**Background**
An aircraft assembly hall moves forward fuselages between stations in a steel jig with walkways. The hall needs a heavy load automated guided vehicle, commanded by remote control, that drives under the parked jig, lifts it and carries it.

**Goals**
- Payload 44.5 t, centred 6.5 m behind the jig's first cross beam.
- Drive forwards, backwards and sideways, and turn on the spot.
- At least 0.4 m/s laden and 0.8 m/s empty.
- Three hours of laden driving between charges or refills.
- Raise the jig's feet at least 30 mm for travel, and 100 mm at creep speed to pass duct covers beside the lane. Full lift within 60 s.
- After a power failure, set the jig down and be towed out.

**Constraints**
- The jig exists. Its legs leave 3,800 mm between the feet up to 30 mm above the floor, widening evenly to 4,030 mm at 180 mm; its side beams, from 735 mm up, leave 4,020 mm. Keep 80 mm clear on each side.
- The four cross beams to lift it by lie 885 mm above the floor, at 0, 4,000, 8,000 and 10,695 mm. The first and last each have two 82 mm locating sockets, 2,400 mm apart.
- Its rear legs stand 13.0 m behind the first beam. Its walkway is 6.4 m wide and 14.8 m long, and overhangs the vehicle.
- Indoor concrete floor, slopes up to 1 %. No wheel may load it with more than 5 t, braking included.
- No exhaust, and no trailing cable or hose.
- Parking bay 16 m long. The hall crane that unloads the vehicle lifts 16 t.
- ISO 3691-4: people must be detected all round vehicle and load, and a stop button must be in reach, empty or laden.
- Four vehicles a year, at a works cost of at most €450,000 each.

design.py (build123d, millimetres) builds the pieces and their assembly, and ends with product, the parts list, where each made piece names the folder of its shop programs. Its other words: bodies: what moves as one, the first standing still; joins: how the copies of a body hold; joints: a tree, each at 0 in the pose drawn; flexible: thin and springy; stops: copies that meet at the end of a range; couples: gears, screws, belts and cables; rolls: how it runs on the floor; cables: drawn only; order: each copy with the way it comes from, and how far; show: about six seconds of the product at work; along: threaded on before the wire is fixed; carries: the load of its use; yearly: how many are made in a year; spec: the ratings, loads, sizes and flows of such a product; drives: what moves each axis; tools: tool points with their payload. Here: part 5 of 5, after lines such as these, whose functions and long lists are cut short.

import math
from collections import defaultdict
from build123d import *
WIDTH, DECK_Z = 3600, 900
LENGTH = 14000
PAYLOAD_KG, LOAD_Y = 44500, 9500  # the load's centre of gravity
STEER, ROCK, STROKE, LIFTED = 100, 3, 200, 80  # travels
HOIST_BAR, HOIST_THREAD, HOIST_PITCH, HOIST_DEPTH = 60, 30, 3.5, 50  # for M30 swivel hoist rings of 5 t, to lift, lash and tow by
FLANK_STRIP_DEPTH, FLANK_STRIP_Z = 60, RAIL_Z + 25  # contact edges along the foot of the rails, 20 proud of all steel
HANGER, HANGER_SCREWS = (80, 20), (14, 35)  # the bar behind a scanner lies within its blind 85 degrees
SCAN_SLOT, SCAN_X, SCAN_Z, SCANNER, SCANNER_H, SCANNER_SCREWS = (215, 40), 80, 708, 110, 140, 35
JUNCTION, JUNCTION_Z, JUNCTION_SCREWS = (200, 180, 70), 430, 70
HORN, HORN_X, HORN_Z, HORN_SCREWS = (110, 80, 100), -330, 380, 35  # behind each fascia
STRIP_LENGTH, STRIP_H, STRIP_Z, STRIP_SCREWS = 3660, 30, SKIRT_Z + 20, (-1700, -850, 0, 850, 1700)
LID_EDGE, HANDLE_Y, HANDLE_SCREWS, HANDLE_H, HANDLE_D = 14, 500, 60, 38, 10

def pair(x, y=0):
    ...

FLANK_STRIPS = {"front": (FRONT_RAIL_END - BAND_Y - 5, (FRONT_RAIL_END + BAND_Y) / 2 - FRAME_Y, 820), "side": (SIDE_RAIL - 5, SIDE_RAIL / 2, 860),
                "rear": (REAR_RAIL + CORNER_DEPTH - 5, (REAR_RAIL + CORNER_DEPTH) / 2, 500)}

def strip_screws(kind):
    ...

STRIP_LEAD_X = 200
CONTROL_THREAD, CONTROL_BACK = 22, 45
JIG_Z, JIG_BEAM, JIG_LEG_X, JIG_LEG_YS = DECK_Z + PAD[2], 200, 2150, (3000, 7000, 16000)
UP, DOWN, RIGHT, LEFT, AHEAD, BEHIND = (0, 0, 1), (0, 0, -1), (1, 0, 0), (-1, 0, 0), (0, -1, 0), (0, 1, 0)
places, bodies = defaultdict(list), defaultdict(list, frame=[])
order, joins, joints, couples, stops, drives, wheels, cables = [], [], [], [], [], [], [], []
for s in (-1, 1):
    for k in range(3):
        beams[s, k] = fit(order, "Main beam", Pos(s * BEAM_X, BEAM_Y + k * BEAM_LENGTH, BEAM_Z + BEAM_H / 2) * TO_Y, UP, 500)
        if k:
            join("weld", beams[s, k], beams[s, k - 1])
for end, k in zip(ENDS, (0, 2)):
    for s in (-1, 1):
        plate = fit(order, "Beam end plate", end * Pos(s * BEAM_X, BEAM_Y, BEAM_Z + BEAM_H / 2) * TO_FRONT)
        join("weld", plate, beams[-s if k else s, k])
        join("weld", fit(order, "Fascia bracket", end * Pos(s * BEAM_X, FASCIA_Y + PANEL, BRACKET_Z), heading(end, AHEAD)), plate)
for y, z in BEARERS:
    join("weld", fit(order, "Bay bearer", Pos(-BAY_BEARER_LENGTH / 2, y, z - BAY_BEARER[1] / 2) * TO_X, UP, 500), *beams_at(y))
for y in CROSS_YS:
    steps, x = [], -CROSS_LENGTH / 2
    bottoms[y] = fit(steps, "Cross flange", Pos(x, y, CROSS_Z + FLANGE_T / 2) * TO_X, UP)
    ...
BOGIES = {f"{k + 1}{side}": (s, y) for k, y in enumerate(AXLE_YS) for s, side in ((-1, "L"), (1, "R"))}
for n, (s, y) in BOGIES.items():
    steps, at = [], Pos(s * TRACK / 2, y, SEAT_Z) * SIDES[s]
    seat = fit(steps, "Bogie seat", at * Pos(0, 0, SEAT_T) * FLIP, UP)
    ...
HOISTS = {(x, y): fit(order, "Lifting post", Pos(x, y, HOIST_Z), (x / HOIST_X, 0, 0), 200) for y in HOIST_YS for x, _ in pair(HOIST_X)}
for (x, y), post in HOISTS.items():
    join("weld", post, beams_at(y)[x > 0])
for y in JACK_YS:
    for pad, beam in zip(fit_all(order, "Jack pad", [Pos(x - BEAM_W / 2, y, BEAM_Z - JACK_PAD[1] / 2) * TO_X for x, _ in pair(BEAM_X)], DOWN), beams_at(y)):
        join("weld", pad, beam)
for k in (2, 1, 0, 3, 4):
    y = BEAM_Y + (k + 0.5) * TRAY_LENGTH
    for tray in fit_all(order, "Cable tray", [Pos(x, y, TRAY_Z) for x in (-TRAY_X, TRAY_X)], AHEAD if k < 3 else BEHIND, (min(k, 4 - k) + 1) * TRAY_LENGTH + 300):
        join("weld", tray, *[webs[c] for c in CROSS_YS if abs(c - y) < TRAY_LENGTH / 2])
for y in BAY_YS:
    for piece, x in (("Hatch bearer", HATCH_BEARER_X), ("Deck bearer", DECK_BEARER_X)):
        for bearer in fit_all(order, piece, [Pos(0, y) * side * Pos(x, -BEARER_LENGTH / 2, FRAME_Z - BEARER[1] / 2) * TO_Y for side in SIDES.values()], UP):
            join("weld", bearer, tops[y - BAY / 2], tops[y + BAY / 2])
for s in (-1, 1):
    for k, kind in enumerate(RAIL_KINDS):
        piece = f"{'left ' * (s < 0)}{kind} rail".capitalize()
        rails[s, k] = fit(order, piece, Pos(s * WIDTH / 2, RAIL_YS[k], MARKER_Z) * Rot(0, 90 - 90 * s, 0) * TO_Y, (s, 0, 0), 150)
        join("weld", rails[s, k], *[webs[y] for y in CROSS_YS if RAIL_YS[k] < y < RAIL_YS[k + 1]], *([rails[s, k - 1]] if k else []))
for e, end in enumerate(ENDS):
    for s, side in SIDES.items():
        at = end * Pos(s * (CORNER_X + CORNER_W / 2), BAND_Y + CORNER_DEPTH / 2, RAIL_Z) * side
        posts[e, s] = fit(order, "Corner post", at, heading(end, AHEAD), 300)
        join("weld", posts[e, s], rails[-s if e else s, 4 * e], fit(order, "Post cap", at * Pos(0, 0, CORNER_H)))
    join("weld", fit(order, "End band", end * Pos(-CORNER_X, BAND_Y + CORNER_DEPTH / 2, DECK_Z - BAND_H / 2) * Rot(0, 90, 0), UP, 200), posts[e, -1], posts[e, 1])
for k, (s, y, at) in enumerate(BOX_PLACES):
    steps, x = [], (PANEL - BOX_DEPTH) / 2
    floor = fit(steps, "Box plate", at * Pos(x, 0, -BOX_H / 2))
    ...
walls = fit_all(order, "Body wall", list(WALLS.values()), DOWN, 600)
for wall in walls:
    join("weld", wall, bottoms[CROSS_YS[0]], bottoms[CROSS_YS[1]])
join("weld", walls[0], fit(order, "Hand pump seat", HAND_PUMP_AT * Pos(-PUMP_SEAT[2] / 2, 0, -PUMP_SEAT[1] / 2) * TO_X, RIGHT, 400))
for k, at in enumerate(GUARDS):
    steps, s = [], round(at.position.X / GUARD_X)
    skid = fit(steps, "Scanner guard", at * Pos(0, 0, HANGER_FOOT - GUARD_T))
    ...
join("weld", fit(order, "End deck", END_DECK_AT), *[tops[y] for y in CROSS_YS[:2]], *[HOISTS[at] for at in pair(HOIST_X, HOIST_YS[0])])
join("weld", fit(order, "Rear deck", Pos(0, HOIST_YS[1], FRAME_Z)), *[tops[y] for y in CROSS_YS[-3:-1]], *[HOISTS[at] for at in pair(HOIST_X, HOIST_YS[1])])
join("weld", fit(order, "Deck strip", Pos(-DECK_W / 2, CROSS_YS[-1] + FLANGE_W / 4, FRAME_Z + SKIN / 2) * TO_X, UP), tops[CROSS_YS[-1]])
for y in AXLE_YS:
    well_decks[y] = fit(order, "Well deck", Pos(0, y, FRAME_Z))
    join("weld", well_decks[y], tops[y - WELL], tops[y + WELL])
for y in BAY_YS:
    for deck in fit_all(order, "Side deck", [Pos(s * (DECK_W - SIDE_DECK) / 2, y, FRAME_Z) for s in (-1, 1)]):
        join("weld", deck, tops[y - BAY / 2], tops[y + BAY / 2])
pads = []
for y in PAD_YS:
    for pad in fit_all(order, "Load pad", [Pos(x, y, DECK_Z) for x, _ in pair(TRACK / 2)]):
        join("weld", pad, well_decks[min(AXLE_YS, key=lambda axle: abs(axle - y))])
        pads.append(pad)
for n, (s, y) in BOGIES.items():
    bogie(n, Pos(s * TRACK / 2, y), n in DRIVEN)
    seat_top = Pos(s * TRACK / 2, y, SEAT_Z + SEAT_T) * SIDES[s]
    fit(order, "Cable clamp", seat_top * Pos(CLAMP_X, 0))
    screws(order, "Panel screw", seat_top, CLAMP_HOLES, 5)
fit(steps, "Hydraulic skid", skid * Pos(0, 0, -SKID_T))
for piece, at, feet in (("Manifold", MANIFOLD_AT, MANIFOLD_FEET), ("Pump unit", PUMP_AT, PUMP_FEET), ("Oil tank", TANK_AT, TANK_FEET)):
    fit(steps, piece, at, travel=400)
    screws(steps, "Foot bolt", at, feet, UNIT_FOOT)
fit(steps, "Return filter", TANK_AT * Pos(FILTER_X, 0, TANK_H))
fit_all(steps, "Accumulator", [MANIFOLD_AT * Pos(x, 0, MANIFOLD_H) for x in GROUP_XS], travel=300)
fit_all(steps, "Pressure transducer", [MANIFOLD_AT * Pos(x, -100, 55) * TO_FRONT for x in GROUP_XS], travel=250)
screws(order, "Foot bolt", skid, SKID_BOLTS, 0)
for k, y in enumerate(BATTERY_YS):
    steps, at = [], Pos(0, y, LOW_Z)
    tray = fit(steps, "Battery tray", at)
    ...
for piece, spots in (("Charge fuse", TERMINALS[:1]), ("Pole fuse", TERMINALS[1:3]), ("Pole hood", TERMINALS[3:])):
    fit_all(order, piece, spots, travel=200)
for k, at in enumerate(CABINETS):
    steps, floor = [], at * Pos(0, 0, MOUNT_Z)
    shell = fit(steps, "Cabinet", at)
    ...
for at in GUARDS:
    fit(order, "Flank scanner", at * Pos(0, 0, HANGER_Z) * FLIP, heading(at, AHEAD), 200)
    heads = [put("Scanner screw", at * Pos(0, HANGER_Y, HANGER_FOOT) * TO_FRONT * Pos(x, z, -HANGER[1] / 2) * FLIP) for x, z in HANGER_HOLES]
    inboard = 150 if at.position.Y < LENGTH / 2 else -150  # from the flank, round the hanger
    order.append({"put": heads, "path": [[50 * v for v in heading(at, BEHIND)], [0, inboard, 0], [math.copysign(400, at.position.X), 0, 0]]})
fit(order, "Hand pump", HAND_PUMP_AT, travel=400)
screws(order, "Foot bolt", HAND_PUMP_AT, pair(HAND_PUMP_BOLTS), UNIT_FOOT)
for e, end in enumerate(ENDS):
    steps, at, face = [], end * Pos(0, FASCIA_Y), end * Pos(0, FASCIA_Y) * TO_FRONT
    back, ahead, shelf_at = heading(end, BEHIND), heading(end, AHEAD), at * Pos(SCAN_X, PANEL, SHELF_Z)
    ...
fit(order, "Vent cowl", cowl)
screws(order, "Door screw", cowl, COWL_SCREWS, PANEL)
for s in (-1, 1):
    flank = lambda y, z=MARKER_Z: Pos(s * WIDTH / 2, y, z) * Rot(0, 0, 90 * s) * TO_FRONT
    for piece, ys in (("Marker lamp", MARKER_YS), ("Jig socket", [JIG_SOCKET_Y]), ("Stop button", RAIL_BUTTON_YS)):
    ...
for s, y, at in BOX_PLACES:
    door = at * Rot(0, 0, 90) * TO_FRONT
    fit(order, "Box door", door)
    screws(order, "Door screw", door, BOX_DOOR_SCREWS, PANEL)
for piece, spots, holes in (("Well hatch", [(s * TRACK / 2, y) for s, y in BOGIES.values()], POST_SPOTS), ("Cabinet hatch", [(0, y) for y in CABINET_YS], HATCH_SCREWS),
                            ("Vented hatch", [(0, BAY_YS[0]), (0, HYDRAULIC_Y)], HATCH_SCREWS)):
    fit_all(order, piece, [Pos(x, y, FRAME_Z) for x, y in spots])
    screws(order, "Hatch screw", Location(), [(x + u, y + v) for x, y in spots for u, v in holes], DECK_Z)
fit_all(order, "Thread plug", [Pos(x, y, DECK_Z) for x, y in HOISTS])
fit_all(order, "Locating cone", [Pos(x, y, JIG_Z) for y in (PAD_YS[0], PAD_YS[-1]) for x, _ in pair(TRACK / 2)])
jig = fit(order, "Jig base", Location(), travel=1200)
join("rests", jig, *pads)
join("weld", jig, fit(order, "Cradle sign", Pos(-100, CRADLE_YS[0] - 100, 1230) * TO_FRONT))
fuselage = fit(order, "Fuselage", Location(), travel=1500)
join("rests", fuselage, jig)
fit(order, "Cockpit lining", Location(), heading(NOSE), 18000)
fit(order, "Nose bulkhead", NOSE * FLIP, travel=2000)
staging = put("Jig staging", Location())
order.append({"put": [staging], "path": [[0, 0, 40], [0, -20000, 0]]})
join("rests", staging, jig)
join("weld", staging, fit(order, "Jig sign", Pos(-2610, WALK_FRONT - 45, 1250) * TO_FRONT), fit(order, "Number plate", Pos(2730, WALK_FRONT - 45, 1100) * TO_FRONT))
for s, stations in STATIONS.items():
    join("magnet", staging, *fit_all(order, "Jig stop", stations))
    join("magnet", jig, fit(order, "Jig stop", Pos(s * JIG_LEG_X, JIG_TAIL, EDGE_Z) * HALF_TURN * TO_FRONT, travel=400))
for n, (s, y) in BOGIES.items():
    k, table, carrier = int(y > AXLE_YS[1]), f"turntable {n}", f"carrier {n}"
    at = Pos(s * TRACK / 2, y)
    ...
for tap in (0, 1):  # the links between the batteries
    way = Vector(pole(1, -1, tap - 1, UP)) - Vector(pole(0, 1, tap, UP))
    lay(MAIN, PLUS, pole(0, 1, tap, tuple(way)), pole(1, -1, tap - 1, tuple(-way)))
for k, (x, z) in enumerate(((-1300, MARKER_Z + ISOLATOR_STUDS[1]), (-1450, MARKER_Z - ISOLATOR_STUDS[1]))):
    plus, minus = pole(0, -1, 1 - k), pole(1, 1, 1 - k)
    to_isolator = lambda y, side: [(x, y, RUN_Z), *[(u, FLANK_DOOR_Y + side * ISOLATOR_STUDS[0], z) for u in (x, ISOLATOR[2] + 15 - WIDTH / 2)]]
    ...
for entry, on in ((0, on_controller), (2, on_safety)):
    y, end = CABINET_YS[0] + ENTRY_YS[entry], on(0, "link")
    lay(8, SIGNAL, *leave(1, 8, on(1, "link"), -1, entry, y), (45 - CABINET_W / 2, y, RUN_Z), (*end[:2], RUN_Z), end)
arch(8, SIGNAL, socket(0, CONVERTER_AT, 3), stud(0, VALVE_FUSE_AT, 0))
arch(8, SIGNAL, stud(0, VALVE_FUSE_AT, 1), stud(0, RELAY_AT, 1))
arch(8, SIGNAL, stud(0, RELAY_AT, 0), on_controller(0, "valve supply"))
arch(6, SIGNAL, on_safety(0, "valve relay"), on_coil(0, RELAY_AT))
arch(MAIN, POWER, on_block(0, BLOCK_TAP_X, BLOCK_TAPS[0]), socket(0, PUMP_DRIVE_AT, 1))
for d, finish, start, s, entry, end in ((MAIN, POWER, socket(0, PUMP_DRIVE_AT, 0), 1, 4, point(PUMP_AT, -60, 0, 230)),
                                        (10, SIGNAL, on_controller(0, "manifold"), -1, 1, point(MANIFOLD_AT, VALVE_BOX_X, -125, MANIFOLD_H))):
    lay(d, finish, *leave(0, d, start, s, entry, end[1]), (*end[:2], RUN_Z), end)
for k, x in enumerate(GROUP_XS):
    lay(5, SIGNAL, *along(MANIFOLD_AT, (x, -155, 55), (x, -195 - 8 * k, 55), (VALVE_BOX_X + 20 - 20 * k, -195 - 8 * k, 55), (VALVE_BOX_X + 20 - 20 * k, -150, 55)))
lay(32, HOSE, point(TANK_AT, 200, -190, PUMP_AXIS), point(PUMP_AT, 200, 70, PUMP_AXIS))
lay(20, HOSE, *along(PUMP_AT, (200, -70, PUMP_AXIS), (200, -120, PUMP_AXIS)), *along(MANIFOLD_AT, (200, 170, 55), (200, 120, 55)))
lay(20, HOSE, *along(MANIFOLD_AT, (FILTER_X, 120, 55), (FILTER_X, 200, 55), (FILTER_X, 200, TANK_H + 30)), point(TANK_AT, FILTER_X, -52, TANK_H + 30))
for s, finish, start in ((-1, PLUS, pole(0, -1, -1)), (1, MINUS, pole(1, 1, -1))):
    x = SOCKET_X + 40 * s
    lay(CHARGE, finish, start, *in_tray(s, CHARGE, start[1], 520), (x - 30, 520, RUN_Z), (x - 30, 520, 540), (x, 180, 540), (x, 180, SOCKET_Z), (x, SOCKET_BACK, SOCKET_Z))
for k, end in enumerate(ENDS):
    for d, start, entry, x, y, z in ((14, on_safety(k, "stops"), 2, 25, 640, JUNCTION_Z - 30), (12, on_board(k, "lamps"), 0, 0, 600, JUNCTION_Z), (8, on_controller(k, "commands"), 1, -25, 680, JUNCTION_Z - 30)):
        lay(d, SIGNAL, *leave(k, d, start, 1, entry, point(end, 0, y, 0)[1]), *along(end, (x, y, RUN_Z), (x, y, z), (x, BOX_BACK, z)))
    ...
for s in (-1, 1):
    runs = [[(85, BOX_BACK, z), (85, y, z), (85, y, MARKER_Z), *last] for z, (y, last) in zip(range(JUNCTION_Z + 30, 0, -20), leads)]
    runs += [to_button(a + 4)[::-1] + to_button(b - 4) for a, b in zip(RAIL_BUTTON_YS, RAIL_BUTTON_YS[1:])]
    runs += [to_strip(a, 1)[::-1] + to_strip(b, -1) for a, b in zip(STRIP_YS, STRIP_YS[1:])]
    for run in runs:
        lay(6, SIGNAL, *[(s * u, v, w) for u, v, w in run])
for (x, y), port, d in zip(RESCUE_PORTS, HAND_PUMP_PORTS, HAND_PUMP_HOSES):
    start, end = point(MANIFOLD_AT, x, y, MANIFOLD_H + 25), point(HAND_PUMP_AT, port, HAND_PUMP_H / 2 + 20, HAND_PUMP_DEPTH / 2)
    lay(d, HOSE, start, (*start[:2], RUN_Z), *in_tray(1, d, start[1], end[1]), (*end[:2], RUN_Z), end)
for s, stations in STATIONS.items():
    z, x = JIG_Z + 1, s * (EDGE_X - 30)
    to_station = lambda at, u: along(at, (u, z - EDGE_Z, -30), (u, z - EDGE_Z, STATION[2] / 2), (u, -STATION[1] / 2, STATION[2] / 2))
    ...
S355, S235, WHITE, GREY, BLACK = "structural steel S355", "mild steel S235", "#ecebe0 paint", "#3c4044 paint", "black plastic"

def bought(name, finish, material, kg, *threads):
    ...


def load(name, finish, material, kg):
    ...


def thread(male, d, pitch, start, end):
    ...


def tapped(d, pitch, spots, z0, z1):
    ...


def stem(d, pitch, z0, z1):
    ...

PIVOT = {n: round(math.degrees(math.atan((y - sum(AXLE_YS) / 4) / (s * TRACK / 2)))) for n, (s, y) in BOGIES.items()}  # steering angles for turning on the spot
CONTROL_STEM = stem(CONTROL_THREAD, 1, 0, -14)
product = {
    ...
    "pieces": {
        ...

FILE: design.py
        "Cable clamp": bought("split cable clamp for three of 16 and one of 12", BLACK, "PA6", 0.08),
        "Cable bush": bought("snap-in cable bush for a 70 hole", "black rubber", "rubber EPDM", 0.06),
        "Lid handle": bought("bow handle, 120 between its M5 threads", BLACK, "PA6", 0.04, *tapped(5, 0.8, pair(HANDLE_SCREWS), 0, 12)),
        "Junction box": bought("junction box IP65 with terminals and glands", "#8a8d90 plastic", "PC", 0.9, *tapped(5, 0.8, [(0, -JUNCTION_SCREWS), (0, JUNCTION_SCREWS)], 0, 12)),
        "End scanner": bought("laser scanner for docking, 24 V 7 W, CAN", BLACK, "aluminium", 1.3, *tapped(5, 0.8, pair(SCANNER_SCREWS), 0, 14)),
        "Flank scanner": bought("safety laser scanner 24 V 7 W, 275 degrees, 9 m field, switched over CAN", "#e6b80e paint", "aluminium", 1.3,
                                *[thread(False, 5, 0.8, (x, -SCANNER / 2, z), (x, 12 - SCANNER / 2, z)) for x, z in pair(*HANGER_SCREWS)]),
        "Radio receiver": bought("radio remote-control receiver 24 V 3 W with stop channel and CAN", "#e2d8b0 plastic", "PC", 0.9),
        "Bumper strip": bought("safety contact edge on its rail, 3,660 long, 50 deep", "black rubber", "EPDM on aluminium", 5, *tapped(5, 0.8, [(x, 0) for x in STRIP_SCREWS], 0, 12), *tapped(12, 1.5, [(STRIP_LEAD_X, 0)], 0, 12)),
        **{name: bought(f"safety contact edge on its rail, pale, {FLANK_STRIPS[kind][0]:,.0f} long, 60 deep", "#dcdbd0 plastic", "TPE on aluminium", FLANK_STRIPS[kind][0] / 1000,
                        *tapped(5, 0.8, [(x, 0) for x in strip_screws(kind)], 0, 12)) for name, kind in (("Front flank strip", "front"), ("Flank strip", "side"), ("Rear flank strip", "rear"))},
        "Horn": bought("electronic horn 24 V 10 W, 105 dB", BLACK, "PA6", 0.5, *tapped(5, 0.8, pair(HORN_SCREWS), 0, 12)),
        "Tail lamp": bought("LED tail and turn lamp 24 V, two sections of 2 W, three leads", "#a0301a plastic", "PC", 0.4),
        "Head lamp": bought("LED running lamp 24 V 5 W", "white plastic", "PC", 0.25),
        "Marker lamp": bought("LED status lamp, green, 24 V 2 W", "#1f6b30 plastic", "PC", 0.2, stem(CONTROL_THREAD, 1, 0, -20)),
        "Red reflector": bought("self-adhesive reflector, red, 95 x 175", "#c8281e plastic", "acrylic", 0.1),
        "Flank reflector": bought("self-adhesive reflector, red, 170 x 150", "#e0604a plastic", "acrylic", 0.15),
        "Amber reflector": bought("self-adhesive reflector, amber, 85 x 120", "#e0821e plastic", "acrylic", 0.06),
        "White reflector": bought("self-adhesive reflector, white, 260 x 90", "white plastic", "acrylic", 0.14),
        "Stop button": bought("emergency stop button 22 mm, two break contacts 24 V", "#d8301e plastic", "PA6", 0.09, CONTROL_STEM),
        "Key switch": bought("key switch 22 mm 24 V", "chrome", "zinc", 0.09, CONTROL_STEM),
        "Signal lamp": bought("signal lamp 22 mm, amber, 24 V 1 W", "#c8641e plastic", "PC", 0.04, CONTROL_STEM),
        "Start button": bought("push button 22 mm 24 V", BLACK, "PA6", 0.04, CONTROL_STEM),
        "Pendant socket": bought("socket for a wired pendant, 22 mm, with sprung flap: 24 V, stop channel and CAN", BLACK, "PA6", 0.1, CONTROL_STEM),
        "Jig socket": bought("socket for a two-channel stop loop, 22 mm, 24 V, keyed, with a captive bridging cap", "white plastic", "PA6", 0.06, CONTROL_STEM),
        "Thread plug": bought("flush screw plug M30 with a hexagon socket", "white plastic", "PA6", 0.015, stem(HOIST_THREAD, HOIST_PITCH, 0, -20)),
        "Fascia washer": bought("large washer ISO 7093, 8.4 x 24 x 2", "zinc steel", "steel", 0.006),
        "Panel nut": bought("panel nut M22x1", BLACK, "PA6", 0.004, *tapped(CONTROL_THREAD, 1, [(0, 0)], 0, 6)),
        "Charging socket": bought("charging socket 96 V 160 A with pilot contacts, finger-safe, panel mounting", BLACK, "PA6-GF30 V0", 0.7),
        **{name: {"bought": size} for name, size in {
            "Ring bolt": "ISO4017 M16x45", "Wheel bolt": "ISO4017 M16x45", "Turntable bolt": "ISO4017 M16x70", "Foot bolt": "ISO4017 M10x20", "Axle screw": "ISO4762 M16x40", "Cap screw": "ISO4762 M12x50",
            "Rod screw": "ISO4762 M20x70", "Gearbox screw": "ISO4762 M12x35", "Pinion screw": "ISO10642 M12x30", "Hatch screw": "ISO10642 M6x12", "Panel screw": "ISO7380 M5x12", "Door screw": "ISO7380 M5x8",
            "Wiper screw": "ISO7380 M5x16", "Scanner screw": "ISO7380 M5x30", "Fascia screw": "ISO7380 M8x20", "Board screw": "ISO7380 M3x6", "Plate stud": "STUD M6x20", "Plate nut": "ISO7040 M6", "Clinch nut": "CLINCH M5",
            "Lid standoff": "STANDOFF M5x7", "Cable gland": "GLAND M12"}.items()},
        "Jig base": load("fuselage jig: base, legs and cradles", "#cf4a1a paint", "steel", 16000),
        "Jig staging": load("fuselage jig: walkways, stair and railings", "#ee9612 paint", "steel", 9000),
        "Jig sign": load("fuselage jig: sign", "white paint", "steel", 19),
        "Cradle sign": load("fuselage jig: sign on the cradle", "white paint", "steel", 3.1),
        "Number plate": load("fuselage jig: number plate", "white paint", "steel", 1.7),
        "Jig stop": load("fuselage jig: emergency stop button 24 V in a box with a magnet foot", "#e6b80e plastic", "PC", 0.5),
        "Fuselage": load("airliner's forward fuselage", "#d0a820 paint", "aluminium", 14000),
        "Cockpit lining": load("airliner's cockpit lining", "#121212 paint", "aluminium", 500),
        "Nose bulkhead": load("airliner's radome bulkhead", "#b9b5a8 paint", "aluminium", 60),
    },

    "bodies": dict(bodies),
    "joins": joins,
    "joints": joints,
    "stops": stops,
    "couples": couples,
    "drives": drives,
    "rolls": {"along": AHEAD, "wheels": wheels},
    "tools": [{"on": pads[2], "at": [0, LOAD_Y, JIG_Z], "payload_kg": PAYLOAD_KG}],
    "carries": [{"on": pads, "newtons": round(PAYLOAD_KG * 9.81)}],
    # Rails
    #   80 V, 400 A a cabinet (peaks: 388 A front, 308 A rear): two 40 V batteries in series > 400 A fuse on the plus pole > one pole of the isolator on the left flank
    #     > main contactor > fused distribution block, all by 120 mm2. The precharge unit fills the drives' capacitors before the contactor closes.
    #   24 V, 25 A a cabinet: 16 A fuse ahead of the contactor > converter > interface board (7.5 A fuse) > both controllers, lamps, horn, scanners and radio.
    #   The valves' 8 A: the front converter's second outlet > 10 A fuse > valve relay > the front controller's output stage, which has no other supply.
    #   Charging, 100 A: socket > 35 mm2 > 125 A fuse > battery, ahead of isolator and contactors, so it charges switched off. A plug opens the pilot loop, which bars all motion.
    #   The front cabinet serves axles 1 and 2, the pump, the flanks and the front fascia; the rear one axles 3 and 4 and the rear fascia.
    # Commands
    #   Radio receiver, pendant socket and scanners: CAN by 6 mm leads to the junction box, and on by an 8 mm cable to the controller's "commands" socket.
    #   Drives and inclinometer hang on a 6 mm bus cable (CAN, 24 V, safe torque off) from the controller through the safety controller.
    #   One 8 mm cable links the two controllers, another the two safety controllers.
    #   The end scanners measure the jig's legs and steer the vehicle to within 15 of its place under it; the cones pull in the rest.
    # Drives
    #   Traction motor, 50 A peak, with its brake and encoder: its own traction drive (70 A), by a 16 mm hybrid cable coiled round the cylinder.
    #   Steering motor, 25 A peak, with its brake and encoder: its own steering drive (35 A), by a 12 mm hybrid cable through the slewing ring.
    #   Stroke sensor: a 5 mm lead to the steering motor's second plug, and on in that hybrid cable to the drive's sensor input.
    #   Pump motor, 80 A: pump drive (120 A), by 2 x 25 mm2 in and out. Valves and pressure transducers: front controller, by a 10 mm cable to the manifold.
    #   Lift cylinders: one 16 mm hose each from the manifold, in three groups: both of axle 1, the left of axles 2 to 4, the right of axles 2 to 4.
    #   Lamps and horn: the board's seven switched outputs, by a 12 mm cable to the junction box: head, tail, marker, status, left, right and horn.
    #     Left and right each feed that side's amber lamp and the turn section of its tail lamp.
    #     Both horns sound for 2 s before any move, pulse while it creeps, crabs or lowers, and answer the horn key of radio and pendant.
    # Stops
    #   Ten stop buttons, the two jig sockets, the contact edges, the six safety scanners, the stop channels of radio and pendant, key switch, start button and pilot loop:
    #     6 mm leads to the junction box, and a 14 mm cable of 30 cores from there to their own inputs of the safety controller, two channels with test pulses.
    #   A stop at either safety controller takes the torque off all drives, and drops both main contactors and the valve relay: the brakes close by their springs,
    #     and the seat valves shut and hold the deck. It stays latched until the start button is pressed and let go, and only if mirror and feedback contacts have opened.
    #   The load covers the flanks' and the rear buttons, so ten more stand round its edge, 4.4 m apart at most, in two loops from the jig sockets.
    #     A socket's bridging cap counts only while the lift pressures say empty: laden, it moves only with both loops plugged in and closed.
    # Protective fields: they follow direction and speed, and lie all round for crabbing and turning on the spot
    #   Empty: 1 m beyond the body at 1 m/s.
    #   Laden, chosen by the lift pressures and the plugged loops together: 1 m beyond the walkway at 0.5 m/s, to x = +-4,200 and y = 18,550, 6.9 m at most from a scanner that sees it.
    #     The jig's six legs stand where the cones put them, and are cut out of the fields with 50 to spare. Only a wedge of 0.1 m2 behind each rear leg is unseen, and the field encloses it.
    #   Under the jig, or off the travelling height, it creeps at 0.1 m/s with fields of 300, narrowed to the tunnel while it docks.
    #     The contact edges, which stand out furthest at both ends and along both flanks, then stop it within 20 of their travel.
    #     At full lift scanners and contact edges pass over someone lying down: the slides that let the scanners down are still to be drawn.
    #   The stroke sensors keep the three lift groups within 20 of each other, or the valves shut. It travels only while they are within 5.
    # Without power
    #   The hand pump's three cocks, teed into the groups behind the seat valves by 10 mm hoses, let the deck down and set the jig on its legs; its lever raises each group.
    #     It draws from the tank by a 16 mm hose.
    #   The caps on the eight driven hubs free the wheels from their brakes, and it is towed out by a bar on hoist rings in the front lifting posts.
    #     That works only if the wheels stand straight ahead: the release for the locked steering is still to be drawn.
    "cables": cables,
    "order": order,
    "show": [
        {"move": {"roll": 3000}, "seconds": 2},
        {"move": {f"steer {n}": PIVOT[n] for n in BOGIES}, "seconds": 1},
        {"move": {f"steer {n}": 90 for n in BOGIES}, "seconds": 1},
        {"move": {f"steer {n}": 0 for n in BOGIES}, "seconds": 0.8},
        {"move": {f"lift {n}": -LIFTED for n in BOGIES}, "seconds": 0.8},
        {"move": {f"lift {n}": 0 for n in BOGIES}, "seconds": 0.8},
    ],
    "spec": {"size": [WIDTH + 2 * FLANK_STRIP_DEPTH, LENGTH, None], "grams": 14_200_000, "volts": 80},
}
